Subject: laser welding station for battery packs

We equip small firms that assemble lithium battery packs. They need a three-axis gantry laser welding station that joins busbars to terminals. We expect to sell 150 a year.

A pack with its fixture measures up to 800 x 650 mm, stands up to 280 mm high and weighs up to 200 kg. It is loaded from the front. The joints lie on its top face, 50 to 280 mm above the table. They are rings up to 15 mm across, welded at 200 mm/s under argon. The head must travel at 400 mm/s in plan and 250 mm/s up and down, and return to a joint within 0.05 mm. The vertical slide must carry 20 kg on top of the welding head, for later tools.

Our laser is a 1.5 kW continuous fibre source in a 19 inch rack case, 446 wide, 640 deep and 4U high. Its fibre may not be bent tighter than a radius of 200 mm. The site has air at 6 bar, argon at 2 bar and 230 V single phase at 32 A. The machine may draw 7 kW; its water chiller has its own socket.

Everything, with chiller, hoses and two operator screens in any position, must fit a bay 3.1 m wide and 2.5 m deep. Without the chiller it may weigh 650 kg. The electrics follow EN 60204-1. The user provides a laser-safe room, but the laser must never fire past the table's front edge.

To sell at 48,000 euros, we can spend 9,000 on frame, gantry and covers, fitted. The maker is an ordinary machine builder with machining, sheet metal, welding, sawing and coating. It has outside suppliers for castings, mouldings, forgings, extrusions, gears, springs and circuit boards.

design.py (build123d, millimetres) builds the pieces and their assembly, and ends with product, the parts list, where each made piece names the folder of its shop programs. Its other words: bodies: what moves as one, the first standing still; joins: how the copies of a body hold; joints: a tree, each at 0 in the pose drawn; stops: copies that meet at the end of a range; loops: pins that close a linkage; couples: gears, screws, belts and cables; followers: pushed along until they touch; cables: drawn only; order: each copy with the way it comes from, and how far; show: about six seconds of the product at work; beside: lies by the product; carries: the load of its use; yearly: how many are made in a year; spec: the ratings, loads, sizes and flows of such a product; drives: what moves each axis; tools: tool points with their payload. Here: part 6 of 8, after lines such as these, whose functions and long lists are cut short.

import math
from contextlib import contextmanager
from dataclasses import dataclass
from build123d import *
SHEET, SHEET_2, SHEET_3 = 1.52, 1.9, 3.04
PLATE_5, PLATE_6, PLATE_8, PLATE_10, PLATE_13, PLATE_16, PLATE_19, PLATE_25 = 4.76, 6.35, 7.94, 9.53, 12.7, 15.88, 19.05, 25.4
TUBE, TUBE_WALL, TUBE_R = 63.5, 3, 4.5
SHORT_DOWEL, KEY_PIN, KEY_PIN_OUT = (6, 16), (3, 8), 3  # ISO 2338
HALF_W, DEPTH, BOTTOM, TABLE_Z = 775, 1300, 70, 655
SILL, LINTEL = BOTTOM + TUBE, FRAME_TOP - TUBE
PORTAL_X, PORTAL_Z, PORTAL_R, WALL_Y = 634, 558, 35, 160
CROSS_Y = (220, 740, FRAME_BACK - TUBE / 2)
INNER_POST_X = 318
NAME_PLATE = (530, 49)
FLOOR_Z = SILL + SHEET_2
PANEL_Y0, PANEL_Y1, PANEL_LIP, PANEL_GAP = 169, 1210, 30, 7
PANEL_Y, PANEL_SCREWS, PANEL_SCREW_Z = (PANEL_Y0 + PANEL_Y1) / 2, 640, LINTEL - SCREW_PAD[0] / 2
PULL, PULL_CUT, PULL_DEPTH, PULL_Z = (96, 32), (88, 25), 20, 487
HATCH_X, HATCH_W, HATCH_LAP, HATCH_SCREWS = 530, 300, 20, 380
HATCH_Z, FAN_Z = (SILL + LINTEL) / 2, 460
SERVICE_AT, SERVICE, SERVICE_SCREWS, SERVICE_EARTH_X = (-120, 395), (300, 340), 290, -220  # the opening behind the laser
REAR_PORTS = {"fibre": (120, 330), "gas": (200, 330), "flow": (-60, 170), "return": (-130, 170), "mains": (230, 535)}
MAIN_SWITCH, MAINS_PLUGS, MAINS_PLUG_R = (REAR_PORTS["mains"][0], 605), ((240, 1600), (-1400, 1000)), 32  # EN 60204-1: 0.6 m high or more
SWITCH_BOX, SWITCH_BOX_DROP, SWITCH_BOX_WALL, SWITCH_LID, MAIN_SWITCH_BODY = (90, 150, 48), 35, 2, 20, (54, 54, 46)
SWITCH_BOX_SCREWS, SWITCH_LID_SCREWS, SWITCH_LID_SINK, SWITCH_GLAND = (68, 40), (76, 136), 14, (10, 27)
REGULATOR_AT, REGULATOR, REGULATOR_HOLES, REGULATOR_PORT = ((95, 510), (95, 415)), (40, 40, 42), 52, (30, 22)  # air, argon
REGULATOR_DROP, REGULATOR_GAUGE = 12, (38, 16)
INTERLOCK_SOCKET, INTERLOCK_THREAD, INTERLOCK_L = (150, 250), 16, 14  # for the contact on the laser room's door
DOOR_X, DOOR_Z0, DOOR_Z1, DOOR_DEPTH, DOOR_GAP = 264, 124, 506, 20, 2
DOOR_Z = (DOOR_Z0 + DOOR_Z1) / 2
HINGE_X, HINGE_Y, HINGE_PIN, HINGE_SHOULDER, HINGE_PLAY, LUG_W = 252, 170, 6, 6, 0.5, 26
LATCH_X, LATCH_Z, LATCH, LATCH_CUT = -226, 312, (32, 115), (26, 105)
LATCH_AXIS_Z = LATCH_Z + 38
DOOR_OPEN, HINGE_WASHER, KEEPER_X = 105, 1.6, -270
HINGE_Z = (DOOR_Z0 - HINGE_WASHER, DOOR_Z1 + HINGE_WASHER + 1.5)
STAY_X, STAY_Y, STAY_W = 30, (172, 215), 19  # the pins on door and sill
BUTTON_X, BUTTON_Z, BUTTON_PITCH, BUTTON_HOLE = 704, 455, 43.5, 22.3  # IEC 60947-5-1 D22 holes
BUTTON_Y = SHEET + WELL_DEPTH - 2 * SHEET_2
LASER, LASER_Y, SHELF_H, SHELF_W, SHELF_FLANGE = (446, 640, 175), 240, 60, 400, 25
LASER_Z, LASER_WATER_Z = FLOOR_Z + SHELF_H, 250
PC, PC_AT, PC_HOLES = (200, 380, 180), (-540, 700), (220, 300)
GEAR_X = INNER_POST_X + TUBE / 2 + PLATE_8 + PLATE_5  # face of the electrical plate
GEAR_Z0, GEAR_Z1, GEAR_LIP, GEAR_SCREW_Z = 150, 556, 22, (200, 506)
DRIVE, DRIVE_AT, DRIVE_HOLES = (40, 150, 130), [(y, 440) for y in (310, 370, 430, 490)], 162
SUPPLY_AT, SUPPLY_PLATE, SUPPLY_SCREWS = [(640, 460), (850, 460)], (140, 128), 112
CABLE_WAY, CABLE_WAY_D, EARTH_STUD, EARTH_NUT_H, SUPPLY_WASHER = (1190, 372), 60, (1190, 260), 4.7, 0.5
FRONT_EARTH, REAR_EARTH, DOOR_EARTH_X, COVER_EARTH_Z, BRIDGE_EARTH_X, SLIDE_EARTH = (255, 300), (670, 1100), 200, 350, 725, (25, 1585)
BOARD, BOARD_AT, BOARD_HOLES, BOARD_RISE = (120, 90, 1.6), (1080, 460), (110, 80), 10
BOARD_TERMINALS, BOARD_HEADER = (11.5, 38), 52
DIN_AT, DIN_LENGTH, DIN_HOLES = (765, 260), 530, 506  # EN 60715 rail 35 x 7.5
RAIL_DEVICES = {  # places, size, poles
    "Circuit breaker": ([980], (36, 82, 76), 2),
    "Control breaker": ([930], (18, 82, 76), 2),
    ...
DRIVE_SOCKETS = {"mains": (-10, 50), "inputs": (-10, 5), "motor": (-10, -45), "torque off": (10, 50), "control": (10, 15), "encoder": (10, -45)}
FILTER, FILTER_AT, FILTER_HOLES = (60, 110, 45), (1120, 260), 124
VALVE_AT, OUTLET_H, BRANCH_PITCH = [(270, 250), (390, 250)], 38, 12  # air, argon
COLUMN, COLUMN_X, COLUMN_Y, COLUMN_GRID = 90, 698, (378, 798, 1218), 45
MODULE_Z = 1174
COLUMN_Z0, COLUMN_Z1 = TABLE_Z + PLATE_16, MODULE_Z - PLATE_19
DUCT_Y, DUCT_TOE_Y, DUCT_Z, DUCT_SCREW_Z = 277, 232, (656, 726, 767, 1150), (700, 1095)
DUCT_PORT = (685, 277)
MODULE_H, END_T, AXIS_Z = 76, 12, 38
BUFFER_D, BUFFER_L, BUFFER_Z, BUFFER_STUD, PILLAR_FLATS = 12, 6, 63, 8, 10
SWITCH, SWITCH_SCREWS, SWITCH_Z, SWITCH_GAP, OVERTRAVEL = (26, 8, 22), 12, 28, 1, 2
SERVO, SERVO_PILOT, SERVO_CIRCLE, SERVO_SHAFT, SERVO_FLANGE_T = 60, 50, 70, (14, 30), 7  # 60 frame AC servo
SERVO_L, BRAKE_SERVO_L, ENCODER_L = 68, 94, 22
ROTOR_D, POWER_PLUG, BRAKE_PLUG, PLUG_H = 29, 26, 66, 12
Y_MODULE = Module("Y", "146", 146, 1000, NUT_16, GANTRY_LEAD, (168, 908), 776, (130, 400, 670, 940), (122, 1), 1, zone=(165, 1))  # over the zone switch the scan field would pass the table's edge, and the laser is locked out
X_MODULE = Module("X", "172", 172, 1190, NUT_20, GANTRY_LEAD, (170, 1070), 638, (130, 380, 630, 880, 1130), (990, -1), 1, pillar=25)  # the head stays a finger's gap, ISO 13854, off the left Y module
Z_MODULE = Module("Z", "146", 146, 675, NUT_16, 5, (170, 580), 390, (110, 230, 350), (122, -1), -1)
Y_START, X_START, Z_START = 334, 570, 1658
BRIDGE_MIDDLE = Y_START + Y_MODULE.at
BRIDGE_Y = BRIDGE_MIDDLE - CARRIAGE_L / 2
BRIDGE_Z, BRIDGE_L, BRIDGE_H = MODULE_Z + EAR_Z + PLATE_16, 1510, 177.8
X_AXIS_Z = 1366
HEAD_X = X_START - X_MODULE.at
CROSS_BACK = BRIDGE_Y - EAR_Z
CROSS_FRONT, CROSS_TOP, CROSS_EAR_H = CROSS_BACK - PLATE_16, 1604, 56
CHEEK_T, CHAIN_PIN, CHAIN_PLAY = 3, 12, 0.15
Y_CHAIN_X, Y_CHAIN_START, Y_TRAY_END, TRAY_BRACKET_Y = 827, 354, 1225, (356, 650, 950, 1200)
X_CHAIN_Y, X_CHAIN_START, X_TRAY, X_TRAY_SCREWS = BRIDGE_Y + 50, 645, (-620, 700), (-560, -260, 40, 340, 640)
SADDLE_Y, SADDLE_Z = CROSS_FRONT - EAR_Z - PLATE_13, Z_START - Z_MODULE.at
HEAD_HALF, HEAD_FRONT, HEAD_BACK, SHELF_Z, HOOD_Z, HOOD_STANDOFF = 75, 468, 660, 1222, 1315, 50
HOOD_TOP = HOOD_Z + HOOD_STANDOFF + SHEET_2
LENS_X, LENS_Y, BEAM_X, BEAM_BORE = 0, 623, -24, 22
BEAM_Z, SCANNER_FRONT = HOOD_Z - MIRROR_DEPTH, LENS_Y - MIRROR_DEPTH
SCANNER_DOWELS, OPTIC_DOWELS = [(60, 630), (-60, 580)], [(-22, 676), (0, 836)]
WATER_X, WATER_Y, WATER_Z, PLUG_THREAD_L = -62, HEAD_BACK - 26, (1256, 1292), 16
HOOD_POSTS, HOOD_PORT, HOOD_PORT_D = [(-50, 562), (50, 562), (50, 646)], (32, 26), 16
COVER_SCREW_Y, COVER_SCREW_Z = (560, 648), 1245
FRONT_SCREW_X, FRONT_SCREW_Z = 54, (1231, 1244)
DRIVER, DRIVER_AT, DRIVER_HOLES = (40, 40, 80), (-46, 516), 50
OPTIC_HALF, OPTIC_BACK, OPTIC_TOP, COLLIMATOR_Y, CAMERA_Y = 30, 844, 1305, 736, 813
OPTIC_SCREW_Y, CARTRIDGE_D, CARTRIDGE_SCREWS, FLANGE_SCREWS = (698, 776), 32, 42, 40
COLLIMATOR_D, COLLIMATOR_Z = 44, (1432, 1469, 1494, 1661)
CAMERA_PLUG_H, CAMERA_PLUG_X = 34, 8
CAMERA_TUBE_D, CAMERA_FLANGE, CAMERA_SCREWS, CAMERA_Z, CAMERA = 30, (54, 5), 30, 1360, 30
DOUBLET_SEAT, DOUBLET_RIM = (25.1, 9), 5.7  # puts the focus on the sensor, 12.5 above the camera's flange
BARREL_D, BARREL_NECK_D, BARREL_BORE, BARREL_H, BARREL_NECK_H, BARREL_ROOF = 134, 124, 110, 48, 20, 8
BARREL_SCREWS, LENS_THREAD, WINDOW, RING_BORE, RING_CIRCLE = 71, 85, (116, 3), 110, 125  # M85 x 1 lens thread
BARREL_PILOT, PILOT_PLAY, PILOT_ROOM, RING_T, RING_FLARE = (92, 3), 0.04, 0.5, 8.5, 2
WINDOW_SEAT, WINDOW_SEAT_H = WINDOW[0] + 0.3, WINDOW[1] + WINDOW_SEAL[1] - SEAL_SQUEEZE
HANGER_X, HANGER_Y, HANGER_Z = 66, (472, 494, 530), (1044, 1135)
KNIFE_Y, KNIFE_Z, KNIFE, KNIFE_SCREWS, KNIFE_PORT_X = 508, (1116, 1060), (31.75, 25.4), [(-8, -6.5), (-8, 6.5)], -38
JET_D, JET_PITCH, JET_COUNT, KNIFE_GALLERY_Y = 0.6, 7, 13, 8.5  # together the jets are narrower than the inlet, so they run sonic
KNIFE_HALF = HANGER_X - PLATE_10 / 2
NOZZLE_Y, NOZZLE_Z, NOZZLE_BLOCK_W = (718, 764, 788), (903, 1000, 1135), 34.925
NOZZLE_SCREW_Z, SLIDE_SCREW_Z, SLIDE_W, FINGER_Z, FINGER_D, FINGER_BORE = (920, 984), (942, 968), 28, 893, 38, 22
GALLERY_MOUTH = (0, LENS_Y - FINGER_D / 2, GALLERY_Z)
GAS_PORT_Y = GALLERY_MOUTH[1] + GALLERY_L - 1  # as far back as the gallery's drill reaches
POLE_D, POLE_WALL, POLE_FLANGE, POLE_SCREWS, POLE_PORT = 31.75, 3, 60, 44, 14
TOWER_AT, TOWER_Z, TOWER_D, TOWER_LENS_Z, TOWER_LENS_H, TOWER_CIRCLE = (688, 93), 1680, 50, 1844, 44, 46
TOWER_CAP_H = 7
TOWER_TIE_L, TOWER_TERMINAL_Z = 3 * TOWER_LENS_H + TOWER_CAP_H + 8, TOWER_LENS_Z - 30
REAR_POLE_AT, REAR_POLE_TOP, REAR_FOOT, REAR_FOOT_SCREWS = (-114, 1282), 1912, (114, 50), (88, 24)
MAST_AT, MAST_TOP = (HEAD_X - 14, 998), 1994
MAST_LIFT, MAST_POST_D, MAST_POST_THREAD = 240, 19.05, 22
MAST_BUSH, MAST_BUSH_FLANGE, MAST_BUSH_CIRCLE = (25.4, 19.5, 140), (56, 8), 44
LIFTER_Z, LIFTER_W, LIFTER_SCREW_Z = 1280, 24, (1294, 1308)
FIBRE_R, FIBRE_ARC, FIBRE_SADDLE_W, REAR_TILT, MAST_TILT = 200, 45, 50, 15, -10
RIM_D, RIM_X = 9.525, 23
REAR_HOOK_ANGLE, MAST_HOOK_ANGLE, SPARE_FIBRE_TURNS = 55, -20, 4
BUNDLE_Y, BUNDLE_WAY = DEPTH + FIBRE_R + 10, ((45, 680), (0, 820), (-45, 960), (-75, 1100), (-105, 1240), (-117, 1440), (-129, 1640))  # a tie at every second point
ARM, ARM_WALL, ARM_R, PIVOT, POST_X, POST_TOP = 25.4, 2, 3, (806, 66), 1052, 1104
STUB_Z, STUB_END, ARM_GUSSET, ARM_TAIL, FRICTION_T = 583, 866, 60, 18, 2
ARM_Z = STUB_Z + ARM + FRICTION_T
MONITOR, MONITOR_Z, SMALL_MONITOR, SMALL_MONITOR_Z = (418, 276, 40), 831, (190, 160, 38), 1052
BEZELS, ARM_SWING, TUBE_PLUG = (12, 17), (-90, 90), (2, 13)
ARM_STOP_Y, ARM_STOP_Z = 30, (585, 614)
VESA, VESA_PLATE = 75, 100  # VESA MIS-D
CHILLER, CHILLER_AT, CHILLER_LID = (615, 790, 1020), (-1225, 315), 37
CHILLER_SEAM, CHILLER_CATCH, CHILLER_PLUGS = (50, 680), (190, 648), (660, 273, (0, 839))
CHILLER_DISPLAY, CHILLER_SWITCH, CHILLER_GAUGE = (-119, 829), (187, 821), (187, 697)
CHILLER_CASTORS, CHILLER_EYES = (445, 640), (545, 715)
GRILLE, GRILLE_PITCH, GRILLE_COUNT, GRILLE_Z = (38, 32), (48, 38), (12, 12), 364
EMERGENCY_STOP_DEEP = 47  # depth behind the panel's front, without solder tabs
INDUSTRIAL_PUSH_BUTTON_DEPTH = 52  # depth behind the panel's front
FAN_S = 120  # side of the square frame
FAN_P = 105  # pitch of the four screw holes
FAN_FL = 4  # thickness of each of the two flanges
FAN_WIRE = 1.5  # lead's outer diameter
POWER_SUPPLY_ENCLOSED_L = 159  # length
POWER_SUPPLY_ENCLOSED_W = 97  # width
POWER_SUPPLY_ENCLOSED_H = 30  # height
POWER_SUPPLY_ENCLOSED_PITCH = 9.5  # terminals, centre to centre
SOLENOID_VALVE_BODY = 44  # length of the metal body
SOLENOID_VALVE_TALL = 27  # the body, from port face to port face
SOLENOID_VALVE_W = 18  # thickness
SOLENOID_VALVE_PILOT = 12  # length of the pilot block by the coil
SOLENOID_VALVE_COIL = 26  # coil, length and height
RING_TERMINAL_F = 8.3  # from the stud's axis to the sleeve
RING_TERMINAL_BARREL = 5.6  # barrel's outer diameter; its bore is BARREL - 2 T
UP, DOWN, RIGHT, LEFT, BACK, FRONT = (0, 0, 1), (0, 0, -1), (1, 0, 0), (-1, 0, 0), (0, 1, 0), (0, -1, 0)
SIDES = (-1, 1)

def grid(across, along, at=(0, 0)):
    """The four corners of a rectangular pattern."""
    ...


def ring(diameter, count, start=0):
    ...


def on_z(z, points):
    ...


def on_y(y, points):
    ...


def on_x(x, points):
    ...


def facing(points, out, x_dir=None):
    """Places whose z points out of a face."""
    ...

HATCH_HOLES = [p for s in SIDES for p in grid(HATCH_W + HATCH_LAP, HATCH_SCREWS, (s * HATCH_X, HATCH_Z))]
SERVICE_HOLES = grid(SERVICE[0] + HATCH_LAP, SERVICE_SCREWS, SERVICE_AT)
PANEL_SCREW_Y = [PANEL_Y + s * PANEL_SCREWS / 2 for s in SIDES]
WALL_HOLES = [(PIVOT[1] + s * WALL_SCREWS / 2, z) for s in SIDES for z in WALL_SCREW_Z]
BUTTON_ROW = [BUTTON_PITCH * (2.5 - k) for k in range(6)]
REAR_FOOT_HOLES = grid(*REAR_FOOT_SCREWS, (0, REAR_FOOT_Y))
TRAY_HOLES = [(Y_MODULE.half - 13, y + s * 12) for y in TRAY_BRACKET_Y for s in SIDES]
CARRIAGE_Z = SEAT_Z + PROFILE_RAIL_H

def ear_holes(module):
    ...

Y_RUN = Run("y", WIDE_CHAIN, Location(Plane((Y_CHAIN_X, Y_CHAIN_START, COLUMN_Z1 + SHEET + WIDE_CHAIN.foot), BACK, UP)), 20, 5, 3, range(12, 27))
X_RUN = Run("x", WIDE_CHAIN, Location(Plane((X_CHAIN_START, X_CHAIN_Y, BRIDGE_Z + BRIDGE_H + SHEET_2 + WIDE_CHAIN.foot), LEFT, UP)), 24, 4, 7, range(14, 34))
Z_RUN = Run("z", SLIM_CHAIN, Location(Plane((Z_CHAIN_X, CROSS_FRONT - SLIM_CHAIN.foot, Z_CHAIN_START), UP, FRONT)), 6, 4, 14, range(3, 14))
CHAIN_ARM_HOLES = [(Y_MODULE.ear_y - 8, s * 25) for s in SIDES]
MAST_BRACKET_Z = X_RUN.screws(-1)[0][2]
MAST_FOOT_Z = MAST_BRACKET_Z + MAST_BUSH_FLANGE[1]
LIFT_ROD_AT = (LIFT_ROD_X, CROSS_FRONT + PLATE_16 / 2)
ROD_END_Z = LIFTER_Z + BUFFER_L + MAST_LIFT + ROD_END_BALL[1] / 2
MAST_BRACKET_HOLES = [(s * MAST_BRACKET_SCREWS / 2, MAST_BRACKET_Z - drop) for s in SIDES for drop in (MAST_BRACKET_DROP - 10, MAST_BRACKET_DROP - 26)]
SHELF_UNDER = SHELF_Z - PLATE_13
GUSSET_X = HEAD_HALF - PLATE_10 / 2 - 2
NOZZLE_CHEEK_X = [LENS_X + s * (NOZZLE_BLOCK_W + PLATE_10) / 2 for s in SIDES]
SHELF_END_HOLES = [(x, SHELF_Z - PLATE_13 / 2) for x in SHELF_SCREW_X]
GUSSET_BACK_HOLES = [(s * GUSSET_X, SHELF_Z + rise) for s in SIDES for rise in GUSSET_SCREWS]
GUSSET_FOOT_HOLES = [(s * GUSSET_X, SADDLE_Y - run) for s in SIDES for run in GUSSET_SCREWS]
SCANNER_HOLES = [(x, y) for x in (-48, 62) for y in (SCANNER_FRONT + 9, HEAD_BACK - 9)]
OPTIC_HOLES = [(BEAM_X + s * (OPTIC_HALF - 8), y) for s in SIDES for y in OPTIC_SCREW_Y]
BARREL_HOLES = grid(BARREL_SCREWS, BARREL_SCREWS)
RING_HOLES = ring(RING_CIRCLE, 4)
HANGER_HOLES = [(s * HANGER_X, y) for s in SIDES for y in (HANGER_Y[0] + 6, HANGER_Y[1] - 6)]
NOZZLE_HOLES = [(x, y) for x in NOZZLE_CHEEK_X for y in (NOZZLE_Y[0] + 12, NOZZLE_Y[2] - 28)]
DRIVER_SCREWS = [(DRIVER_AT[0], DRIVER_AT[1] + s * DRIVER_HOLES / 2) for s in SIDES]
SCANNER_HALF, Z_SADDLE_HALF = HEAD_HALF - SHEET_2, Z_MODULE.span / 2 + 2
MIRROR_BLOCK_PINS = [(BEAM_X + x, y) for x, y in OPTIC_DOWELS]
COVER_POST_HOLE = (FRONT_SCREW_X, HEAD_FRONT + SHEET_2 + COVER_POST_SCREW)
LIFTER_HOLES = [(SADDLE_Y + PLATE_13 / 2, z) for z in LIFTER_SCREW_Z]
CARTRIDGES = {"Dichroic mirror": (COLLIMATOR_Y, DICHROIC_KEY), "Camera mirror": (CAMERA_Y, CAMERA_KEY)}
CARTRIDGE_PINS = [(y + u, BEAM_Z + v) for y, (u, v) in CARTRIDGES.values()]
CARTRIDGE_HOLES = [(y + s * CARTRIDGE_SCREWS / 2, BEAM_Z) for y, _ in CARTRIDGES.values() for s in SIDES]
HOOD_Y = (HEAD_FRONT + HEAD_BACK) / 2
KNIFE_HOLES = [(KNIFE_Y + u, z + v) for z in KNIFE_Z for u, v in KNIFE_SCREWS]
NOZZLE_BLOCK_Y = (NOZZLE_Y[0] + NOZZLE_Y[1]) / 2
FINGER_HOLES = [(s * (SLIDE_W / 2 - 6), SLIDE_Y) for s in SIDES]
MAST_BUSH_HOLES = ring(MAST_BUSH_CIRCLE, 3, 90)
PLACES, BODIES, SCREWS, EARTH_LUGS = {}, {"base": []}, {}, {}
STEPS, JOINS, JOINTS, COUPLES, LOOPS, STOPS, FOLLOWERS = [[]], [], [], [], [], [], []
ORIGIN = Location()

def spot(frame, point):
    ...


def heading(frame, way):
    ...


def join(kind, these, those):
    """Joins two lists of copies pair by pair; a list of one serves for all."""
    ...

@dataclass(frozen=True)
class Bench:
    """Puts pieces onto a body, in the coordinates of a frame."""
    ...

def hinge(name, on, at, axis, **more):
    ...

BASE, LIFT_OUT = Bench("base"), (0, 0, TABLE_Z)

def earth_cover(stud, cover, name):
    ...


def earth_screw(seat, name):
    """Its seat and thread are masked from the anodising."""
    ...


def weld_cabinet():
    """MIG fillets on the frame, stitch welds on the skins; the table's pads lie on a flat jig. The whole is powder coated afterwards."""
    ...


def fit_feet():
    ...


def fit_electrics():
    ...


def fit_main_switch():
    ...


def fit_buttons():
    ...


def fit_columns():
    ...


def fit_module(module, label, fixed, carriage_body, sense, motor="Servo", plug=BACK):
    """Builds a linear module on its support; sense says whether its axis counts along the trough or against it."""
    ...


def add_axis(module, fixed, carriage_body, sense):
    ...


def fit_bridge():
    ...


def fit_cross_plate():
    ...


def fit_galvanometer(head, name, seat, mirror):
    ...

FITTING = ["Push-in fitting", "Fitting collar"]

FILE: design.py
def fit_head():
    head = Bench("head", Pos(HEAD_X, 0, 0))
    lens = head.within(Pos(LENS_X, LENS_Y, SHELF_UNDER))
    beam = head.within(Pos(BEAM_X, 0, 0))
    nozzle = head.within(Pos(LENS_X, 0, 0))
    with head.group("scan head", FRONT):
        shelf = head.fit("Head shelf", UP)
        head.pin_pair(on_z(SHELF_Z, SCANNER_DOWELS), UP, shelf)
        head.diamond_pins(on_z(SHELF_Z, MIRROR_BLOCK_PINS), UP, shelf, BACK)  # along the beam, the scanner block's back face places the mirror block
        head.fit("Cover post", UP, [(FRONT_SCREW_X, HEAD_FRONT + SHEET_2, SHELF_Z)])
        head.screws(4, 16, on_z(SHELF_UNDER + 4.4, [COVER_POST_HOLE]), DOWN)
        head.fit("Knife hanger", DOWN, [(s * HANGER_X, 0, 0) for s in SIDES])
        head.fit("Nozzle cheek", DOWN, [(x, 0, 0) for x in NOZZLE_CHEEK_X])
        head.screws(4, 16, on_z(SHELF_Z - 4.4, HANGER_HOLES + NOZZLE_HOLES), UP)
        with head.group("scanner", UP):
            join("glue", head.fit("Scanner block", UP), head.fit("Gallery plug", UP, [(WATER_X, WATER_Y, HOOD_Z - 2)]))  # the sealant that cures in each plug's thread
            head.unit(FITTING, BACK, facing([(WATER_X, HEAD_BACK, z) for z in WATER_Z], BACK))
            first = fit_galvanometer(head, "first mirror", Pos(BEAM_X, LENS_Y, HOOD_Z), "Scan mirror")
            second = fit_galvanometer(head, "second mirror", facing([(LENS_X, SCANNER_FRONT, BEAM_Z)], FRONT)[0], "Long scan mirror")
        with beam.group("beam tube", UP):
            mirror_block = beam.fit("Mirror block", UP)
            beam.dowels(on_x(OPTIC_HALF, CARTRIDGE_PINS), RIGHT, mirror_block, "Key pin", KEY_PIN_OUT)
            for piece, (y, _) in CARTRIDGES.items():
                beam.fit(piece, RIGHT, facing([(OPTIC_HALF, y, BEAM_Z)], RIGHT))
            join("glue", beam.unit(["Camera lens crown", "Camera lens flint"], UP, facing([(0, CAMERA_Y, OPTIC_TOP - DOUBLET_SEAT[1] + DOUBLET_RIM)], DOWN)), mirror_block)
            beam.screws(3, 10, on_x(OPTIC_HALF + 4, CARTRIDGE_HOLES), RIGHT)
            beam.fit("Camera tube", UP, [(0, CAMERA_Y, OPTIC_TOP)])
            beam.screws(4, 12, on_z(OPTIC_TOP + CAMERA_FLANGE[1], grid(CAMERA_SCREWS, CAMERA_SCREWS, (0, CAMERA_Y))), UP)
            plugs = beam.copies("Camera video plug", [(-CAMERA_PLUG_X, CAMERA_Y, CAMERA_Z + CAMERA)]) + beam.copies("Camera power plug", [(CAMERA_PLUG_X, CAMERA_Y, CAMERA_Z + CAMERA)])
            beam.step(beam.copies("Camera", [(0, CAMERA_Y, CAMERA_Z)]) + plugs, UP)
            parts = {"Collimator": 0, "Collimator lens": OPTIC_TOP + 20, "Focus ring": COLLIMATOR_Z[0], "Fibre socket": 0}
            beam.step([beam.copies(piece, [(0, COLLIMATOR_Y, z)])[0] for piece, z in parts.items()], UP)
            beam.screws(4, 12, on_z(OPTIC_TOP + 6, grid(FLANGE_SCREWS, FLANGE_SCREWS, (0, COLLIMATOR_Y))), UP)
        head.fit("Head gusset", UP, [(s * GUSSET_X, SADDLE_Y, SHELF_Z) for s in SIDES])
        head.screws(5, 16, on_z(SHELF_UNDER + 5.4, SCANNER_HOLES + OPTIC_HOLES + GUSSET_FOOT_HOLES), DOWN)
        head.fit("Z saddle", BACK)
        head.screws(5, 16, on_y(SADDLE_Y + PLATE_13 - 5.4, SHELF_END_HOLES + GUSSET_BACK_HOLES), BACK)
        head.fit("Scanner driver", UP, on_z(SHELF_Z, [DRIVER_AT]))
        head.screws(3, 10, on_z(SHELF_Z + 2, DRIVER_SCREWS), UP)
        head.fit("Hood standoff", UP, on_z(HOOD_Z, HOOD_POSTS))
        head.fit("Scanner cover", FRONT, travel=220)
        head.fit("Scanner side", LEFT)
        for s in SIDES:
            head.screws(4, 8, [(s * HEAD_HALF, y, COVER_SCREW_Z) for y in COVER_SCREW_Y], (s, 0, 0), "Button")
        head.screws(3, 8, [(FRONT_SCREW_X, HEAD_FRONT, z) for z in FRONT_SCREW_Z], FRONT, "Button")
        with head.group("hood", UP):
            head.fit("Scanner hood", UP, facing([(0, HOOD_Y, HOOD_TOP)], DOWN))
            head.fit("Hood grommet", BACK, facing([(HOOD_PORT[0], HEAD_BACK, HOOD_TOP - HOOD_PORT[1])], BACK))
        head.screws(3, 6, on_z(HOOD_TOP, HOOD_POSTS), UP, "Button")
        lens.fit("Lens barrel", DOWN)
        lens.screws(4, 16, on_z(-BARREL_ROOF, BARREL_HOLES), DOWN)
        lens.fit("Field lens", DOWN)
        with lens.group("window", DOWN, 20, [(-2 * HEAD_HALF, 0, 0)]):
            lens.fit("Window ring", UP, [(0, 0, -BARREL_H)])
            lens.fit("Window seal", UP, [(0, 0, -BARREL_H - (WINDOW[1] + WINDOW_SEAT_H) / 2)])
            lens.fit("Protective window", UP, [(0, 0, -BARREL_H - WINDOW[1])])
        lens.screws(3, 16, on_z(-BARREL_H - RING_T, RING_HOLES), DOWN)
        for name, z in zip(("upper", "lower"), KNIFE_Z):
            knife = head.within(Pos(0, KNIFE_Y, z))
            stud = knife.within(facing([(KNIFE_PORT_X, -KNIFE[0] / 2, 0)], FRONT)[0])
            elbow = stud.on(f"{name} elbow")
            with knife.group(f"{name} air knife", FRONT):
                bar = knife.fit("Air knife", UP)
                for s in SIDES:
                    join("glue", bar, knife.fit("Gallery plug", (s, 0, 0), facing([(s * (KNIFE_HALF - 2), KNIFE_GALLERY_Y, 0)], (s, 0, 0))))
                swivel = stud.step(stud.copies("Elbow stud") + elbow.copies("Elbow body") + elbow.copies("Elbow collar"), UP)
            hinge(elbow.body, head.body, spot(stud.at, (0, 0, 0)), FRONT, holds_by=swivel[:2])
        nozzle.fit("Nozzle block", DOWN, travel=120)
        for s in SIDES:
            head.screws(4, 16, on_x(s * (HANGER_X + PLATE_10 / 2), KNIFE_HOLES), (s, 0, 0))
            nozzle.screws(4, 16, [(s * (NOZZLE_BLOCK_W / 2 + PLATE_10), NOZZLE_BLOCK_Y, z) for z in NOZZLE_SCREW_Z], (s, 0, 0))
        with nozzle.group("gas nozzle", FRONT):
            nozzle.fit("Nozzle slide", UP)
            finger = nozzle.fit("Gas nozzle", DOWN)
            nozzle.screws(4, 16, on_z(FINGER_Z - PLATE_13 + 4.4, FINGER_HOLES), DOWN)
            join("glue", finger, nozzle.fit("Nozzle plug", FRONT, facing([Vector(GALLERY_MOUTH) + Vector(BACK)], FRONT)))
            nozzle.unit(FITTING, UP, [(0, GAS_PORT_Y, FINGER_Z)])
        nozzle.screws(5, 20, [(0, NOZZLE_Y[0] - PLATE_10, z) for z in SLIDE_SCREW_Z], FRONT)
    head.screws(6, 16, [(v, SADDLE_Y + 6.4, SADDLE_Z + u) for u, v in ear_holes(Z_MODULE)], FRONT)
    beam.unit(["Fibre plug", "Fibre lock ring", "Fibre boot"], UP, [(0, COLLIMATOR_Y, 0)])
    return first, second


def fit_trays():
    with BASE.group("Y chain tray", RIGHT):
        join("weld", BASE.fit("Y tray", UP, [(0, 0, COLUMN_Z1)]), BASE.fit("Tray bracket", DOWN, [(COLUMN_X, y, COLUMN_Z1) for y in TRAY_BRACKET_Y]))
    BASE.screws(6, 16, [(COLUMN_X + x, y, COLUMN_Z1 - PLATE_5) for x, y in TRAY_HOLES], DOWN)
    bridge, slide = Bench("bridge"), Bench("cross slide", Pos(HEAD_X, 0, 0))
    bridge.fit("Chain arm", UP, [(0, 0, BRIDGE_Z)])
    bridge.screws(6, 20, [(COLUMN_X + x, BRIDGE_MIDDLE + y, BRIDGE_Z + PLATE_16 - 6.4) for x, y in CHAIN_ARM_HOLES], UP)
    bridge.fit("X tray", UP, [(0, 0, BRIDGE_Z + BRIDGE_H)])
    bridge.screws(5, 10, [(x, BRIDGE_Y + 10, BRIDGE_Z + BRIDGE_H + SHEET_2) for x in X_TRAY_SCREWS], UP, "Button")
    with slide.group("mast bracket", BACK):
        post = slide.within(Pos(MAST_AT[0] - HEAD_X, MAST_AT[1], MAST_BRACKET_Z))
        slide.fit("Mast bracket", BACK)
        post.fit("Mast post", UP)
        post.screws(10, 25, [(0, 0, -PLATE_6)], DOWN)
    slide.screws(6, 16, on_y(CROSS_BACK + PLATE_6, MAST_BRACKET_HOLES), BACK)
    earth_screw(bridge.within(Pos(BRIDGE_EARTH_X, BRIDGE_Y + 10, BRIDGE_Z + BRIDGE_H)), "bridge")
    earth_screw(slide.within(facing(on_y(CROSS_BACK, [SLIDE_EARTH]), BACK)[0]), "slide")


def link_bodies(run, fixed, moving):
    # Every link is hinged; those that the bend never reaches count with the body that they lie on
    return [fixed if k < run.live.start else f"{run.axis} chain {k}" if k in run.live else moving for k in range(len(run.places))]


def fit_chain(run, fixed, moving, tray_t=0):
    """On a tray of sheet, the fixed end is held by lock nuts."""
    places, bodies, turns, kind = run.places, link_bodies(run, fixed, moving), run.turns(), f"{run.chain.name} chain"
    out, across = heading(run.frame, UP), heading(run.frame, FRONT)
    Bench(fixed).fit(f"{kind} fixed end", out, [places[0] * Pos(-run.chain.pitch, 0, 0)])
    Bench(moving).fit(f"{kind} moving end", out, places[-1:])
    for body, end, length in ((fixed, 0, 12 if tray_t else 10), (moving, -1, 10)):
        Bench(body).screws(4, length, [Vector(point) + Vector(out) * CHEEK_T for point in run.screws(end)], out)
    if tray_t:
        Bench(fixed).fit("Lock nut M4", DOWN, facing([(x, y, z - tray_t) for x, y, z in run.screws(0)], DOWN), 15)
    links = [Bench(body).copies(f"{kind} link", [place])[0] for body, place in zip(bodies, places[:-1])]
    STEPS[-1] += [{"put": links[k::2], "in_place": "threaded"} for k in range(2)]  # the chain comes as one length and is snapped to its end links
    JOINS.extend([*links[k : k + 2], "linked"] for k in range(len(links) - 1) if bodies[k] == bodies[k + 1])  # pins snapped into eyes
    for k in run.live:
        hinge(bodies[k], bodies[k - 1], spot(places[k], (0, 0, 0)), across, range=[-turns[k], 180 / run.bend - turns[k]], limp=True)
    LOOPS.append({"between": [bodies[run.live[-1]], moving], "at": spot(places[run.live.stop], (0, 0, 0)), "axis": across})


SADDLE_DROP = math.sqrt(FIBRE_R**2 - (POLE_D / 2) ** 2)


def fit_saddle(bench, tube, top, tilt, hook_angle):
    leaning = lambda angle, x=0: Location((x, 0, top - SADDLE_DROP), (-angle, 0, 0))
    saddle = bench.fit("Fibre saddle", UP, [leaning(tilt)])
    rims = bench.fit("Saddle rim", UP, [leaning(tilt, s * RIM_X) for s in SIDES])
    join("weld", saddle, tube + rims + bench.fit("Saddle hook", RIGHT, [leaning(hook_angle)]))
    join("glue", bench.fit("Saddle liner", heading(leaning(tilt), UP), [leaning(tilt)], 15, [(-80, 0, 0)]), saddle)


def fit_mast():
    slide, head = (Bench(body, Pos(HEAD_X, 0, 0)) for body in ("cross slide", "head"))
    mast, rod = Bench("mast", Pos(*MAST_AT)), slide.on("mast").within(Pos(*LIFT_ROD_AT))
    eye = slide.fit("Rod end", LEFT, facing([(*LIFT_ROD_AT, ROD_END_Z)], LEFT, UP))
    with mast.group("fibre mast", UP, MAST_LIFT + MAST_BUSH[2] + 20):
        tube = mast.fit("Fibre mast", UP, [(0, 0, MAST_FOOT_Z + PLATE_8)])
        join("weld", tube, mast.fit("Mast foot", DOWN, [(0, 0, MAST_FOOT_Z)]))
        fit_saddle(mast, tube, MAST_TOP, MAST_TILT, MAST_HOOK_ANGLE)
        bush = mast.fit("Mast bush", DOWN, [(0, 0, MAST_BRACKET_Z)], MAST_BUSH[2] + 20)
        mast.screws(4, 10, on_z(MAST_BRACKET_Z + 4.4, MAST_BUSH_HOLES), DOWN)
    with rod.group("lift rod", DOWN, MAST_FOOT_Z - ROD_END_Z + 20, [(-150, 0, 0), (0, 0, 1000)]):
        rod.fit("Lift rod", UP, [(0, 0, LIFTER_Z + BUFFER_L)])
        toe = rod.fit("End buffer", DOWN, facing([(0, 0, LIFTER_Z + BUFFER_L)], DOWN))
    rod.screws(4, 16, [(0, 0, MAST_FOOT_Z + PLATE_8)], UP)
    lifter = head.fit("Mast lifter", LEFT, [(-Z_SADDLE_HALF, 0, 0)])
    head.screws(4, 16, on_x(-Z_SADDLE_HALF - PLATE_6, LIFTER_HOLES), LEFT, "Button")
    JOINTS.append({"name": "mast", "type": "slide", "on": slide.body, "moves": mast.body, "at": [*MAST_AT, MAST_BRACKET_Z], "axis": UP, "range": [0, MAST_LIFT]})
    FOLLOWERS.append({"joint": "mast", "between": toe + lifter, "toward": -1})
    STOPS.extend({"joint": "mast", "at": at, "between": pair} for at, pair in ((0, [*bush, "Mast bracket-1"]), (MAST_LIFT, toe + eye)))


def fit_poles():
    tower, rear = BASE.within(Pos(*TOWER_AT)), BASE.within(Pos(*REAR_POLE_AT))
    with rear.group("rear pole", UP):
        tube = rear.fit("Rear pole", UP, [(0, 0, TABLE_Z + PLATE_13)])
        join("weld", tube, rear.fit("Rear pole foot", DOWN, [(0, 0, TABLE_Z)]))
        fit_saddle(rear, tube, REAR_POLE_TOP, REAR_TILT, REAR_HOOK_ANGLE)
    rear.screws(6, 25, on_z(TABLE_Z + PLATE_13, REAR_FOOT_HOLES), UP)
    way = [Vector(point) for point in on_y(BUNDLE_Y, BUNDLE_WAY)]
    ties = [Location(Plane(b, Vector(BACK).cross(b - a), b - a)) for a, b in zip(way[::2], way[1::2])]
    STEPS[-1].append({"put": BASE.copies("Bundle tie", ties), "in_place": "tied"})
    tower.fit("Pole foot grommet", UP, [(0, 0, TABLE_Z)])
    with tower.group("tower pole", UP):
        tube = tower.fit("Tower pole", UP, [(0, 0, TABLE_Z + PLATE_8)])
        join("weld", tube, tower.fit("Pole flange", DOWN, [(0, 0, TABLE_Z)]) + tower.fit("Tower flange", UP, [(0, 0, TOWER_Z)]))
    tower.screws(6, 20, on_z(TABLE_Z + PLATE_8, grid(POLE_SCREWS, POLE_SCREWS)), UP)
    tiers = [tower.copies(piece, [(0, 0, TOWER_LENS_Z + k * TOWER_LENS_H)])[0] for k, piece in enumerate(("Green lamp", "Amber lamp", "Red lamp", "Tower cap"))]
    tie = tower.copies("Tower tie screw", [(0, 0, TOWER_LENS_Z + 3 * TOWER_LENS_H + TOWER_CAP_H)])
    tower.fit("Pole grommet", UP, [(0, 0, TOWER_Z)])
    tower.step(tower.copies("Tower base", [(0, 0, TOWER_Z)]) + tiers + tie, UP)
    tower.screws(4, 10, on_z(TOWER_Z + 4, ring(TOWER_CIRCLE, 3)), UP)


MONITOR_BACK = PIVOT[1] - ARM / 2 - SHEET_3


def fit_monitors():
    arm = Bench("monitor arm")
    with BASE.group("arm bracket", RIGHT):
        plate = BASE.fit("Arm wall plate", RIGHT, [(HALF_W, 0, 0)])
        stub = BASE.fit("Arm stub", RIGHT, [(*PIVOT, STUB_Z)])
        join("weld", stub, plate + BASE.fit("Pivot pin", UP, [(*PIVOT, STUB_Z - ARM / 2)]))
        join("weld", BASE.fit("Arm gusset", DOWN, [(HALF_W + PLATE_5, PIVOT[1], STUB_Z - ARM / 2)]), plate + stub)
        lugs = BASE.fit("Arm stop", UP, [(0, PIVOT[1] + s * ARM_STOP_Y, 0) for s in SIDES])
        join("weld", lugs, plate)
        join("press", BASE.fit("Stub plug", RIGHT, facing([(STUB_END, PIVOT[1], STUB_Z)], RIGHT)), stub)
    BASE.screws(6, 16, on_x(HALF_W + PLATE_5, WALL_HOLES), RIGHT)
    washer = BASE.fit("Friction washer", UP, [(*PIVOT, STUB_Z + ARM / 2)])
    with arm.group("monitor arm", UP):
        tube = arm.fit("Monitor arm", UP, [(*PIVOT, ARM_Z)])
        post = arm.fit("Monitor post", UP, [(POST_X, PIVOT[1], 0)])
        join("weld", tube, post + arm.fit("Pivot bush", UP, [(*PIVOT, ARM_Z - ARM / 2)]))
        join("weld", arm.fit("VESA plate", FRONT, facing([(POST_X, MONITOR_BACK, z) for z in (MONITOR_Z, SMALL_MONITOR_Z)], BACK)), post)
        join("press", arm.fit("Arm plug", RIGHT, facing([(POST_X + ARM_TAIL, PIVOT[1], ARM_Z)], RIGHT)), tube)
        join("press", arm.fit("Arm plug", UP, [(POST_X, PIVOT[1], POST_TOP)]), post)
    BASE.fit("Friction washer", UP, [(*PIVOT, ARM_Z + ARM / 2)])
    BASE.fit("Clamp plate", UP, [(*PIVOT, ARM_Z + ARM / 2 + FRICTION_T)])
    BASE.unit(["Clamp knob stud", "Clamp knob"], UP, [(*PIVOT, ARM_Z + ARM / 2 + FRICTION_T + PLATE_5)])
    for piece, z in (("Monitor", MONITOR_Z), ("Camera monitor", SMALL_MONITOR_Z)):
        arm.unit([piece, f"{piece} screen"], FRONT, [(POST_X, MONITOR_BACK, z)])
        arm.screws(4, 10, on_y(MONITOR_BACK + SHEET_3, grid(VESA, VESA, (POST_X, z))), BACK)
    hinge(arm.body, "base", [*PIVOT, ARM_Z], UP, range=ARM_SWING, holds_by=washer + tube)
    STOPS.extend({"joint": arm.body, "at": at, "between": [*tube, lug]} for at, lug in zip(ARM_SWING, lugs))


def close_cabinet():
    for side, hand in zip(SIDES, ("left", "right")):
        panel = BASE.within(Location((side * HALF_W, PANEL_Y, 0), (0, 0, 90 - 90 * side)) * Pos(0, -PANEL_Y, 0))
        with panel.group(f"{hand} panel", UP, PANEL_GAP - 1, [(80, 0, 0)]):
            sheet = panel.fit("Side panel", RIGHT)
            earth_cover(panel.within(facing([(-SHEET, PANEL_Y, COVER_EARTH_Z)], LEFT, (0, side, 0))[0]), sheet, "panel")
            join("snap", panel.fit("Panel pull", RIGHT, facing([(0, PANEL_Y, PULL_Z)], RIGHT)), sheet)
        panel.screws(6, 10, [(0, y, PANEL_SCREW_Z) for y in PANEL_SCREW_Y], RIGHT, "Button")
        hatch = BASE.within(Pos(side * HATCH_X, DEPTH, 0))
        with hatch.group(f"{hand} hatch", BACK):
            earth_cover(hatch.within(facing([(0, 0, COVER_EARTH_Z)], FRONT, DOWN)[0]), hatch.fit("Rear hatch", BACK), "hatch")
            hatch.unit(["Fan", "Fan rotor"], FRONT, facing([(0, 0, FAN_Z)], FRONT, LEFT))
            hatch.screws(4, 12, on_y(SHEET, grid(FAN_P, FAN_P, (0, FAN_Z))), BACK, "Button")
            for x, z in grid(FAN_P, FAN_P):
                hatch.fit("Lock nut M4", FRONT, facing([(x, -FAN_FL, FAN_Z + z)], FRONT), 8, [(x, 0, z)])
    with BASE.group("service hatch", BACK):
        earth_cover(BASE.within(facing([(SERVICE_EARTH_X, DEPTH, COVER_EARTH_Z)], FRONT, DOWN)[0]), BASE.fit("Service hatch", BACK, [(0, DEPTH, 0)]), "service")
    BASE.screws(4, 8, on_y(DEPTH + SHEET, HATCH_HOLES + SERVICE_HOLES), BACK, "Button")
    join("glue", BASE.fit("Name plate", FRONT, facing([(0, 0, PORTAL_Z + NAME_PLATE[1] / 2)], FRONT)), ["Fascia-1"])
    join("glue", BASE.fit("Door buffer", UP, facing([(LATCH_X, CROSS_Y[0] - TUBE / 2, DOOR_Z0 - 5)], BACK)), ["Cross rail-1"])


def hang_door():
    door, latch, stay_z, indoors = Bench("door"), Pos(LATCH_X, WALL_Y, 0), SILL + PLATE_8, [(0, 200, 0), LIFT_OUT]
    on_door, on_sill = (STAY_X, STAY_Y[0], DOOR_Z0 + SHEET + PLATE_16), (STAY_X, STAY_Y[1], stay_z)
    BASE.fit("Hinge washer", FRONT, [on_sill, (HINGE_X, HINGE_Y, HINGE_Z[0])], 250)
    stay = Bench("door stay").fit("Door stay", FRONT, [(*on_door[:2], stay_z + HINGE_WASHER)], 500)
    stop = BASE.fit("Hinge pin", UP, [on_sill], FAN_Z - stay_z, indoors)
    with door.group("door", FRONT):
        leaf = door.fit("Door", FRONT, facing([(0, WALL_Y, DOOR_Z)], BACK))
        join("weld", door.fit("Stay block", BACK, [(*on_door[:2], DOOR_Z0 + SHEET)]), leaf)
        earth_cover(door.within(facing([(DOOR_EARTH_X, WALL_Y + SHEET, COVER_EARTH_Z)], BACK, DOWN)[0]), leaf, "door")
        case = door.step(door.copies("Latch case", [latch]) + door.copies("Latch button", [latch]) + Bench("latch").copies("Latch handle", [latch]), FRONT)
        join("snap", case[:1], leaf)
    BASE.fit("Hinge washer", BACK, [(HINGE_X, HINGE_Y, HINGE_Z[1] - HINGE_WASHER)], 12, indoors)
    for z, out in zip(HINGE_Z, (UP, DOWN)):
        BASE.fit("Hinge pin", out, facing([(HINGE_X, HINGE_Y, z)], out), abs(FAN_Z - z), indoors)
    door.fit("Hinge washer", LEFT, [on_door], 30, [(0, 0, FAN_Z - stay_z), *indoors])
    door.fit("Hinge pin", UP, [on_door], FAN_Z - stay_z, indoors)
    Bench("latch").fit("Latch cam", BACK, [latch], 12, [(0, 0, 100), *indoors])
    hinge("door", "base", [HINGE_X, HINGE_Y, DOOR_Z], UP, range=[0, DOOR_OPEN], after={"latch": 90})
    hinge("latch", "door", [LATCH_X, WALL_Y, LATCH_AXIS_Z], FRONT, range=[0, 90], holds_by=[case[0], case[2]])
    hinge("door stay", "door", list(on_door), UP)
    LOOPS.append({"between": ["door stay", "base"], "type": "slot", "at": [*on_sill[:2], stay_z + HINGE_SHOULDER / 2], "axis": UP, "along": BACK})
    STOPS.append({"joint": "door", "at": DOOR_OPEN, "between": stay + stop})


def place_chiller():
    chiller = BASE.within(Pos(*CHILLER_AT))
    half, front, top = CHILLER[0] / 2, -CHILLER[1] / 2, CHILLER[2]
    sides = lambda points: [place for s in SIDES for place in facing(on_x(s * half, points), (s, 0, 0))]
    castors = facing(on_z(BOTTOM, grid(*CHILLER_CASTORS)), UP, LEFT)
    parts = {
        "Chiller case": [ORIGIN],
        "Chiller compressor": [(-120, -200, BOTTOM + 2)],
        "Chiller pump": [(130, -170, BOTTOM + 2)],
        "Chiller tank": [(0, 220, BOTTOM + 2)],
        "Chiller filter": sides([(0, GRILLE_Z)]),
        "Chiller catch": sides([(s * CHILLER_CATCH[0], CHILLER_CATCH[1]) for s in SIDES]),
        "Chiller plug": sides(grid(*CHILLER_PLUGS)),
        "Chiller fan guard": [(0, 0, top)],
        "Chiller fan": [(0, 0, top)],
        "Chiller eye": on_z(top, grid(*CHILLER_EYES)),
        "Chiller display": facing(on_y(front, [CHILLER_DISPLAY]), FRONT),
        "Chiller switch": facing(on_y(front - 3, [CHILLER_SWITCH]), FRONT),
        "Chiller gauge": facing(on_y(front, [CHILLER_GAUGE]), FRONT),
        "Chiller castor": castors,
        "Chiller wheel": castors,
    }
    return chiller.step([name for piece, places in parts.items() for name in chiller.copies(piece, places)], LEFT)


Y_BENCHES = [Bench("base", Location(Plane((s * COLUMN_X, Y_START, MODULE_Z), BACK, UP))) for s in SIDES]
X_BENCH = Bench("bridge", Location(Plane((X_START, BRIDGE_Y, X_AXIS_Z), LEFT, FRONT)))
Z_BENCH = Bench("cross slide", Location(Plane((HEAD_X, CROSS_FRONT, Z_START), DOWN, FRONT)))
CHAIN_ENDS = {Y_RUN.axis: ("base", "bridge"), X_RUN.axis: ("bridge", "cross slide"), Z_RUN.axis: ("cross slide", "head")}

add_axis(Y_MODULE, Y_BENCHES[1], "bridge", 1)
add_axis(X_MODULE, X_BENCH, "cross slide", -1)
add_axis(Z_MODULE, Z_BENCH, "head", -1)
weld_cabinet()
fit_feet()
fit_electrics()

fit_main_switch()
fit_buttons()
close_cabinet()
hang_door()
fit_columns()
Y_MOTORS = [fit_module(Y_MODULE, label, bench, "bridge", 1, plug=DOWN) for label, bench in zip(("left y", "right y"), Y_BENCHES)]
fit_bridge()
X_MOTOR = fit_module(X_MODULE, "x", X_BENCH, "cross slide", -1)
fit_cross_plate()
Z_MOTOR = fit_module(Z_MODULE, "z", Z_BENCH, "head", -1, "Brake servo")
GALVANOMETERS = fit_head()
fit_trays()
fit_chain(Y_RUN, *CHAIN_ENDS["y"], SHEET)
fit_chain(X_RUN, *CHAIN_ENDS["x"])
fit_chain(Z_RUN, *CHAIN_ENDS["z"])
fit_mast()
fit_poles()
fit_monitors()
BASE.fit("Mains plug", UP, facing(on_z(MAINS_PLUG_R, MAINS_PLUGS), BACK))
CHILLER_PARTS = place_chiller()


# Cables and hoses
# A cable of several cores, or a pair of single wires, is one line that ends at one of its terminals

CABLES = []
BLACK, SIGNAL, EARTH, YELLOW, BLUE = "black rubber", "grey plastic", "#9ab82a plastic", "#e6d23c plastic", "#1f8fd0 plastic"
CORES = ("red plastic", "black plastic")
MAINS_D, FEED_D, POWER_D, CONTROL_D, EARTH_D, LEAD_D, HOSE_D, AIR_D = 14, 12, 7, 5, 4, 3, 18, 6
BEND_DIAMETERS = 3.6
TRUNK_X, LOFT_Z = GEAR_X + 180, LINTEL + 20


def laid(body, corners, radius):
    """Straight runs between the corners, and an arc round each."""
    points = [Vector(*corner) for corner in corners]
    runs = [b - a for a, b in zip(points, points[1:])]
    ways = [run.normalized() for run in runs]
    wanted = [0, *[radius * math.tan(math.radians(a.get_angle(b)) / 2) for a, b in zip(ways, ways[1:])], 0]
    room = [min(1, (run.length - 1) / (a + b)) if a + b else 1 for run, a, b in zip(runs, wanted, wanted[1:])]
    marks = [(points[0], ways[0])]
    for k in range(1, len(runs)):
        back = wanted[k] * min(room[k - 1 : k + 1])
        marks += [(points[k] - ways[k - 1] * back, ways[k - 1]), (points[k] + ways[k] * back, ways[k])] if back > 0.5 else [(points[k], ways[k])] * (wanted[k] < 0.01)
    return [[body, spot(ORIGIN, point), heading(ORIGIN, way)] for point, way in (*marks, (points[-1], ways[-1]))]


def cable(d, finish, *legs, radius=0):
    """A leg is a body and its corners, or a list of finished points."""
    through = [mark for leg in legs for mark in (leg if isinstance(leg, list) else laid(leg[0], leg[1:], radius or BEND_DIAMETERS * d))]
    CABLES.append({"d": d, "finish": finish, "through": through})


def in_chain(run, lane):
    """A point in the middle of each link; a lane is a place across and up in the chain."""
    return [[body, spot(place, (run.chain.pitch / 2, *lane)), heading(place, RIGHT)] for body, place in zip(link_bodies(run, *CHAIN_ENDS[run.axis]), run.places[:-1])]


def into(run, lane):
    return spot(run.places[0], (-run.chain.pitch / 2, *lane))


def out_of(run, lane):
    return spot(run.places[-1], (run.chain.pitch / 2, *lane))


def terminal(device, pole, side, k=0):
    places, (width, height, depth), poles = RAIL_DEVICES[device]
    return (GEAR_X + 0.7 * depth, places[k] + width * ((pole + 0.5) / poles - 0.5), DIN_AT[1] + side * 0.38 * height)


def socket(drive, kind):
    return (GEAR_X + DRIVE[2] + PLUG_H, *[a + b for a, b in zip(DRIVE_AT[drive], DRIVE_SOCKETS[kind])])


def board_terminal(k, side):
    return (GEAR_X + BOARD_RISE + BOARD[2] + 4, BOARD_AT[0] + BOARD_TERMINALS[0] * (k - 3.5), BOARD_AT[1] + side * BOARD_TERMINALS[1])


def off_plate(point, layer=0):
    """From a terminal on the electrical plate out to the loom in front of it."""
    return [point, (TRUNK_X + 8 * layer, *point[1:])]


def off_supply(supply, pole, layer=0):
    x, y = GEAR_X + POWER_SUPPLY_ENCLOSED_H - 11, SUPPLY_AT[supply][0] + POWER_SUPPLY_ENCLOSED_L / 2
    z = SUPPLY_AT[supply][1] - POWER_SUPPLY_ENCLOSED_W / 2 + 3 + (pole + 0.5) * POWER_SUPPLY_ENCLOSED_PITCH
    return [(x, y - 2, z), *off_plate((x, y + 24, z), layer)]


def off_pc(k):
    """From the PC's back over the laser bay to the loom."""
    x, y, z = PC_AT[0] - 80 + 14 * k, PC_AT[1] + PC[1] / 2, FLOOR_Z + PC[2] - 50
    return [(x, y, z), (x, y + 110 - 10 * k, z), (x, y + 110 - 10 * k, LOFT_Z), (TRUNK_X + 60, y + 110 - 10 * k, LOFT_Z), (TRUNK_X + 60, y + 110 - 10 * k, GEAR_Z1 - 6 * k)]


def through_plate(k, layer=0):
    """From the laser bay through the cable way to the loom."""
    u, v = ring(CABLE_WAY_D - 20, 8)[k]
    return off_plate((INNER_POST_X - 60, CABLE_WAY[0] + u, CABLE_WAY[1] + v), layer)


def shifted(points, step):
    return [tuple(Vector(point) + Vector(step)) for point in points]


def patch(d, finish, start, end):
    cable(d, finish, ("base", *start, *reversed(end)))


def off_lug(name, k=0):
    return [spot(EARTH_LUGS[name][k], (RING_TERMINAL_F + reach, 0, RING_TERMINAL_BARREL / 2)) for reach in (5, 40)]


def off_earth_stud(name, layer=0):
    crimp, clear = off_lug(name)
    return [crimp, *off_plate(clear, layer)]


def row(pole, side, layer=0):
    return off_plate(terminal("Terminal row", pole, side), layer)


def contactor(k, pole, side, layer=0):
    return off_plate(terminal("Contactor", pole, side, k), layer)


def relay(k, pole, side, layer=0):
    return off_plate(terminal("Safety relay", pole, side, k), layer)


def off_laser(x, z):
    return [(x, LASER_Y + LASER[1] + reach, LASER_Z + z) for reach in (0, 200)]


def wire_stop_circuit():
    brake = lambda pole, layer: off_plate(terminal("Brake relay", pole, 1), layer)
    for k, side in enumerate(SIDES):
        patch(LEAD_D, SIGNAL, row(5.5, side), relay(k, 0, 1))  # 24 V
        patch(LEAD_D, SIGNAL, relay(0, k, -1, k), contactor(k, 0, -1, k))  # a coil on each channel
        patch(LEAD_D, SIGNAL, contactor(k, 0, 1, 3 + k), relay(0, 3 - k, 1, 3 + k))  # the mirror contacts, in the reset loop
    for drive in range(len(DRIVE_AT)):
        patch(CONTROL_D, SIGNAL, relay(0, 2, -1, 3 + drive), off_plate(socket(drive, "torque off"), 3 + drive))
        patch(LEAD_D, SIGNAL, row(1.5, 1, 1 + drive), off_plate(socket(drive, "inputs"), 1 + drive))  # 24 V for the switches and the brake output
    patch(LEAD_D, SIGNAL, off_plate(socket(3, "inputs"), 8), brake(0, 8))  # its coil
    patch(LEAD_D, SIGNAL, relay(0, 2, -1, 2), brake(1, 2))  # 24 V that the stop cuts
    patch(LEAD_D, SIGNAL, relay(1, 0, 1), relay(2, 0, 1))  # 24 V for the room door's relay
    patch(LEAD_D, SIGNAL, relay(0, 3, -1, 1), relay(1, 3, 1, 1))  # the laser's interlock runs through all three relays
    patch(LEAD_D, SIGNAL, relay(1, 3, -1, 1), relay(2, 3, 1, 1))
    patch(CONTROL_D, SIGNAL, [*off_laser(160, 80), (160, *through_plate(4)[0][1:]), *through_plate(4, 4)], relay(2, 3, -1, 4))
    (x, z), y = INTERLOCK_SOCKET, CABLE_WAY[0] - 7
    patch(CONTROL_D, SIGNAL, [(x, DEPTH - INTERLOCK_L, z), (x, y, z), *off_plate((x, y, CABLE_WAY[1]), 11)], relay(2, 1, 1, 11))  # both channels of the door contact, and its reset button


def wire_cabinet():
    breaker = lambda side, kind="Circuit", layer=0: off_plate(terminal(f"{kind} breaker", 0.5, side), layer)
    mains_filter = lambda side: off_plate((GEAR_X + FILTER[2], FILTER_AT[0], FILTER_AT[1] + side * 45), 1)
    board = lambda k, side, layer=2: off_plate(board_terminal(k, side), layer)
    (x, low), under = REAR_PORTS["mains"], MAIN_SWITCH[1] - MAIN_SWITCH_BODY[1] / 2
    gland = (x + SWITCH_GLAND[0], DEPTH + SWITCH_GLAND[1])
    cable(MAINS_D, BLACK, ("base", (*MAINS_PLUGS[0], MAINS_PLUG_R), (*gland, MAINS_PLUG_R), (*gland, under)))
    for d, finish, (u, v, w), way, end in ((FEED_D, BLACK, (-8, 40, -2), 2, breaker(1)), (CONTROL_D, EARTH, (0, 16, 8), 0, off_earth_stud("mains"))):
        (_, y, z), loom = through_plate(way)
        patch(d, finish, [*on_x(x + u, [(DEPTH + v, under), (DEPTH + v, low + w), (y, low + w), (y, z)]), loom], end)
    patch(CONTROL_D, EARTH, off_earth_stud("terminals", 3), off_plate(terminal("Earth terminals", 6, -1), 3))
    patch(POWER_D, BLACK, breaker(-1), mains_filter(1))
    patch(POWER_D, BLACK, mains_filter(-1), row(12, -1, 1))
    patch(POWER_D, BLACK, row(12, 1), contactor(0, 2, 1))
    patch(POWER_D, BLACK, contactor(0, 2, -1, -2), contactor(1, 2, 1, -2))
    patch(FEED_D, BLACK, [*off_laser(190, 40), (190, *through_plate(5)[0][1:]), *through_plate(5, 2)], contactor(1, 3, -1, 2))
    patch(CONTROL_D, SIGNAL, off_pc(5)[:2], off_laser(-190, 130))
    patch(POWER_D, BLACK, contactor(1, 1, -1), breaker(-1, "Drive"))
    patch(CONTROL_D, BLACK, row(13, -1, 5), breaker(-1, "Control", 5))
    patch(CONTROL_D, BLACK, breaker(1, "Control", 6), row(9, 1, 6))
    for drive in range(len(DRIVE_AT)):
        patch(POWER_D, BLACK, breaker(1, "Drive", drive), off_plate(socket(drive, "mains"), drive))
        patch(CONTROL_D, SIGNAL, off_plate(socket(drive + 1, "control")) if drive < 3 else off_pc(0), off_plate(socket(drive, "control")))
    patch(CONTROL_D, BLACK, row(10, 1), off_supply(1, 1))
    patch(CONTROL_D, BLACK, off_supply(1, 1, -12), off_supply(0, 1, -12))
    patch(CONTROL_D, BLACK, row(11, 1, 4), off_pc(1))
    patch(CONTROL_D, SIGNAL, off_supply(0, 5, 1), row(3.5, 1, 1))
    patch(CONTROL_D, SIGNAL, row(4.5, 1, 2), board(0, 1))
    patch(CONTROL_D, SIGNAL, off_plate((GEAR_X + BOARD_RISE + BOARD[2], BOARD_AT[0] - BOARD_HEADER, BOARD_AT[1]), 4), off_pc(2))
    patch(LEAD_D, SIGNAL, relay(0, 2, 1, 2), board(6, -1))
    (x, upper), (_, lower), y = *REGULATOR_AT, DEPTH + REGULATOR[2] + REGULATOR_GAUGE[1] / 2
    off_gauge = lambda z, side: [(x + side * (REGULATOR_GAUGE[0] / 2 + reach), y, z) for reach in (0, 14)]
    patch(LEAD_D, SIGNAL, off_gauge(upper, -1), off_gauge(lower, -1))  # the two pressure switches, in series
    start, z = off_gauge(lower, 1), REAR_PORTS["fibre"][1] + 8
    patch(LEAD_D, SIGNAL, [*start, *on_x(start[1][0], [(y, z), (DEPTH - 50, z)]), *off_plate((start[1][0], CABLE_WAY[0] + 7, CABLE_WAY[1]), 9)], board(7, -1, 9))
    for k, (y, z) in enumerate(VALVE_AT):
        plug = (GEAR_X + SOLENOID_VALVE_W / 2, y + SOLENOID_VALVE_BODY / 2 + SOLENOID_VALVE_PILOT + SOLENOID_VALVE_COIL, z + SOLENOID_VALVE_TALL / 2 + 14)
        for core, finish in zip(SIDES, CORES):
            patch(FAN_WIRE, finish, shifted([plug, *off_plate((plug[0], plug[1] + 24, plug[2]), 5)], (0, 0, 2 * core)), shifted(board(5 + k, 1, 5), (0, 2.5 * core, 0)))
    for side in SIDES:
        fan = [(side * HATCH_X, y, z) for y, z in ((DEPTH - 0.8, FAN_Z + FAN_S / 2 - 6), (DEPTH - 0.8, FAN_Z + FAN_S / 2 + 8), (DEPTH - 100, GEAR_Z1))]
        loft = [(-HATCH_X, DEPTH - 140, LOFT_Z), (TRUNK_X + 40, DEPTH - 140, LOFT_Z)] if side < 0 else []
        for pole, (core, finish) in enumerate(zip(SIDES, CORES)):
            patch(FAN_WIRE, finish, shifted(fan, (core * FAN_WIRE / 2, 0, 0)) + shifted(loft, (core, core, 0)), row(3 + pole, 1, 5 + side))
    for k, rise in enumerate(BUTTON_ROW):
        x, y, z = BUTTON_X - 14, BUTTON_Y + (INDUSTRIAL_PUSH_BUTTON_DEPTH if k else EMERGENCY_STOP_DEEP), BUTTON_Z + rise
        patch(LEAD_D + 1, SIGNAL, [(x, y, z), (x, CROSS_Y[0], z), (TRUNK_X + 80, CROSS_Y[0] + 80, z - 20)], board(k - 1, -1, 10) if k else relay(0, 1, 1, 10))
    lamps = [[(BUTTON_X + 14, BUTTON_Y + INDUSTRIAL_PUSH_BUTTON_DEPTH + reach, BUTTON_Z + rise) for reach in (0, 25)] for rise in BUTTON_ROW[1:]]
    for lamp, below in zip(lamps, lamps[1:]):
        patch(LEAD_D, SIGNAL, lamp, below)
    x, _, z = lamps[-1][0]
    patch(LEAD_D, SIGNAL, [lamps[-1][0], (x, 85, z), (x - 40, 95, z - 25), (x - 40, CROSS_Y[0], z - 25), (TRUNK_X + 90, CROSS_Y[0] + 80, z - 25)], board(7, 1, 11))
    patch(CONTROL_D, SIGNAL, [(*TOWER_AT, TOWER_TERMINAL_Z), (*TOWER_AT, GEAR_Z1 - 16), (TOWER_AT[0] - 16, CROSS_Y[0], GEAR_Z1 - 16)], board(3, 1, 9))


def in_duct(side, lane, top):
    x, y = side * DUCT_PORT[0] - lane[1], DUCT_PORT[1] + lane[0]
    return [(x, y, GEAR_Z1 - 40 - lane[1] if side > 0 else LOFT_Z + lane[1]), (x, y, DUCT_Z[1] - 30), (x, y + 25, DUCT_Z[2] - 10), (x, y + 25, top)]


def up_duct(start, side, lane):
    foot = in_duct(side, lane, DUCT_Z[3] - 200)
    return [*start, (start[-1][0], *foot[0][1:]), *foot]


def to_duct(drive, kind, side, lane):
    """From a drive's socket up a duct."""
    return up_duct(off_plate(socket(drive, kind), 4 + drive), side, lane)


def motor_plug(bench, plug, kind, length=SERVO_L, clear=0):
    back = END_T + {"motor": POWER_PLUG, "brake": BRAKE_PLUG, "encoder": length + 8}[kind]
    return spot(bench.at, Vector(-back, 0, AXIS_Z) + Vector(plug) * (SERVO / 2 + PLUG_H + clear))


def to_switch(bench, module, k):
    """From beyond the motor plate along the trough to a proximity switch."""
    x, side = module.switches[k]
    y, z = side * (module.half + SWITCH[1] / 2), CARRIAGE_Z - SWITCH_GAP - SWITCH[2]
    return [spot(bench.at, point) for point in ((-30, y, z - 12 - LEAD_D * k), (x, y, z - 12 - LEAD_D * k), (x, y, z))]


def onto_bridge(start, lane):
    """Out of the right duct and through the Y chain; gives those legs and the first corners on the bridge."""
    (u, v), (x, _, z), end = lane, into(Y_RUN, lane), out_of(Y_RUN, lane)
    top = (COLUMN_X + 22 - v, DUCT_Y + 23 + u)
    return [("base", *start, (*top, DUCT_Z[3] - 80), (*top, z), (x, DUCT_Y - 15 + u, z), into(Y_RUN, lane)), in_chain(Y_RUN, lane)], [end, (end[0], BRIDGE_Y - 40, end[2])]


def onto_cross_slide(start, lane):
    """On round the bridge plate's end and through the X chain."""
    legs, (end, turn) = onto_bridge(start, lane)
    _, y, z = into(X_RUN, lane)
    x, rise = end[0] - 45, end[2] + 45
    return [*legs, ("bridge", end, turn, (x, turn[1], rise), (x, y, rise), (x - 22, y, z), into(X_RUN, lane)), in_chain(X_RUN, lane)], out_of(X_RUN, lane)


def onto_head(start, lane, slim_lane):
    legs, end = onto_cross_slide(start, lane)
    x, y, _ = into(Z_RUN, slim_lane)
    low = CROSS_TOP - CROSS_EAR_H - 30
    return [*legs, ("cross slide", end, (x, *end[1:]), (x, y + 70, low), (x, y, low), into(Z_RUN, slim_lane)), in_chain(Z_RUN, slim_lane)], out_of(Z_RUN, slim_lane)
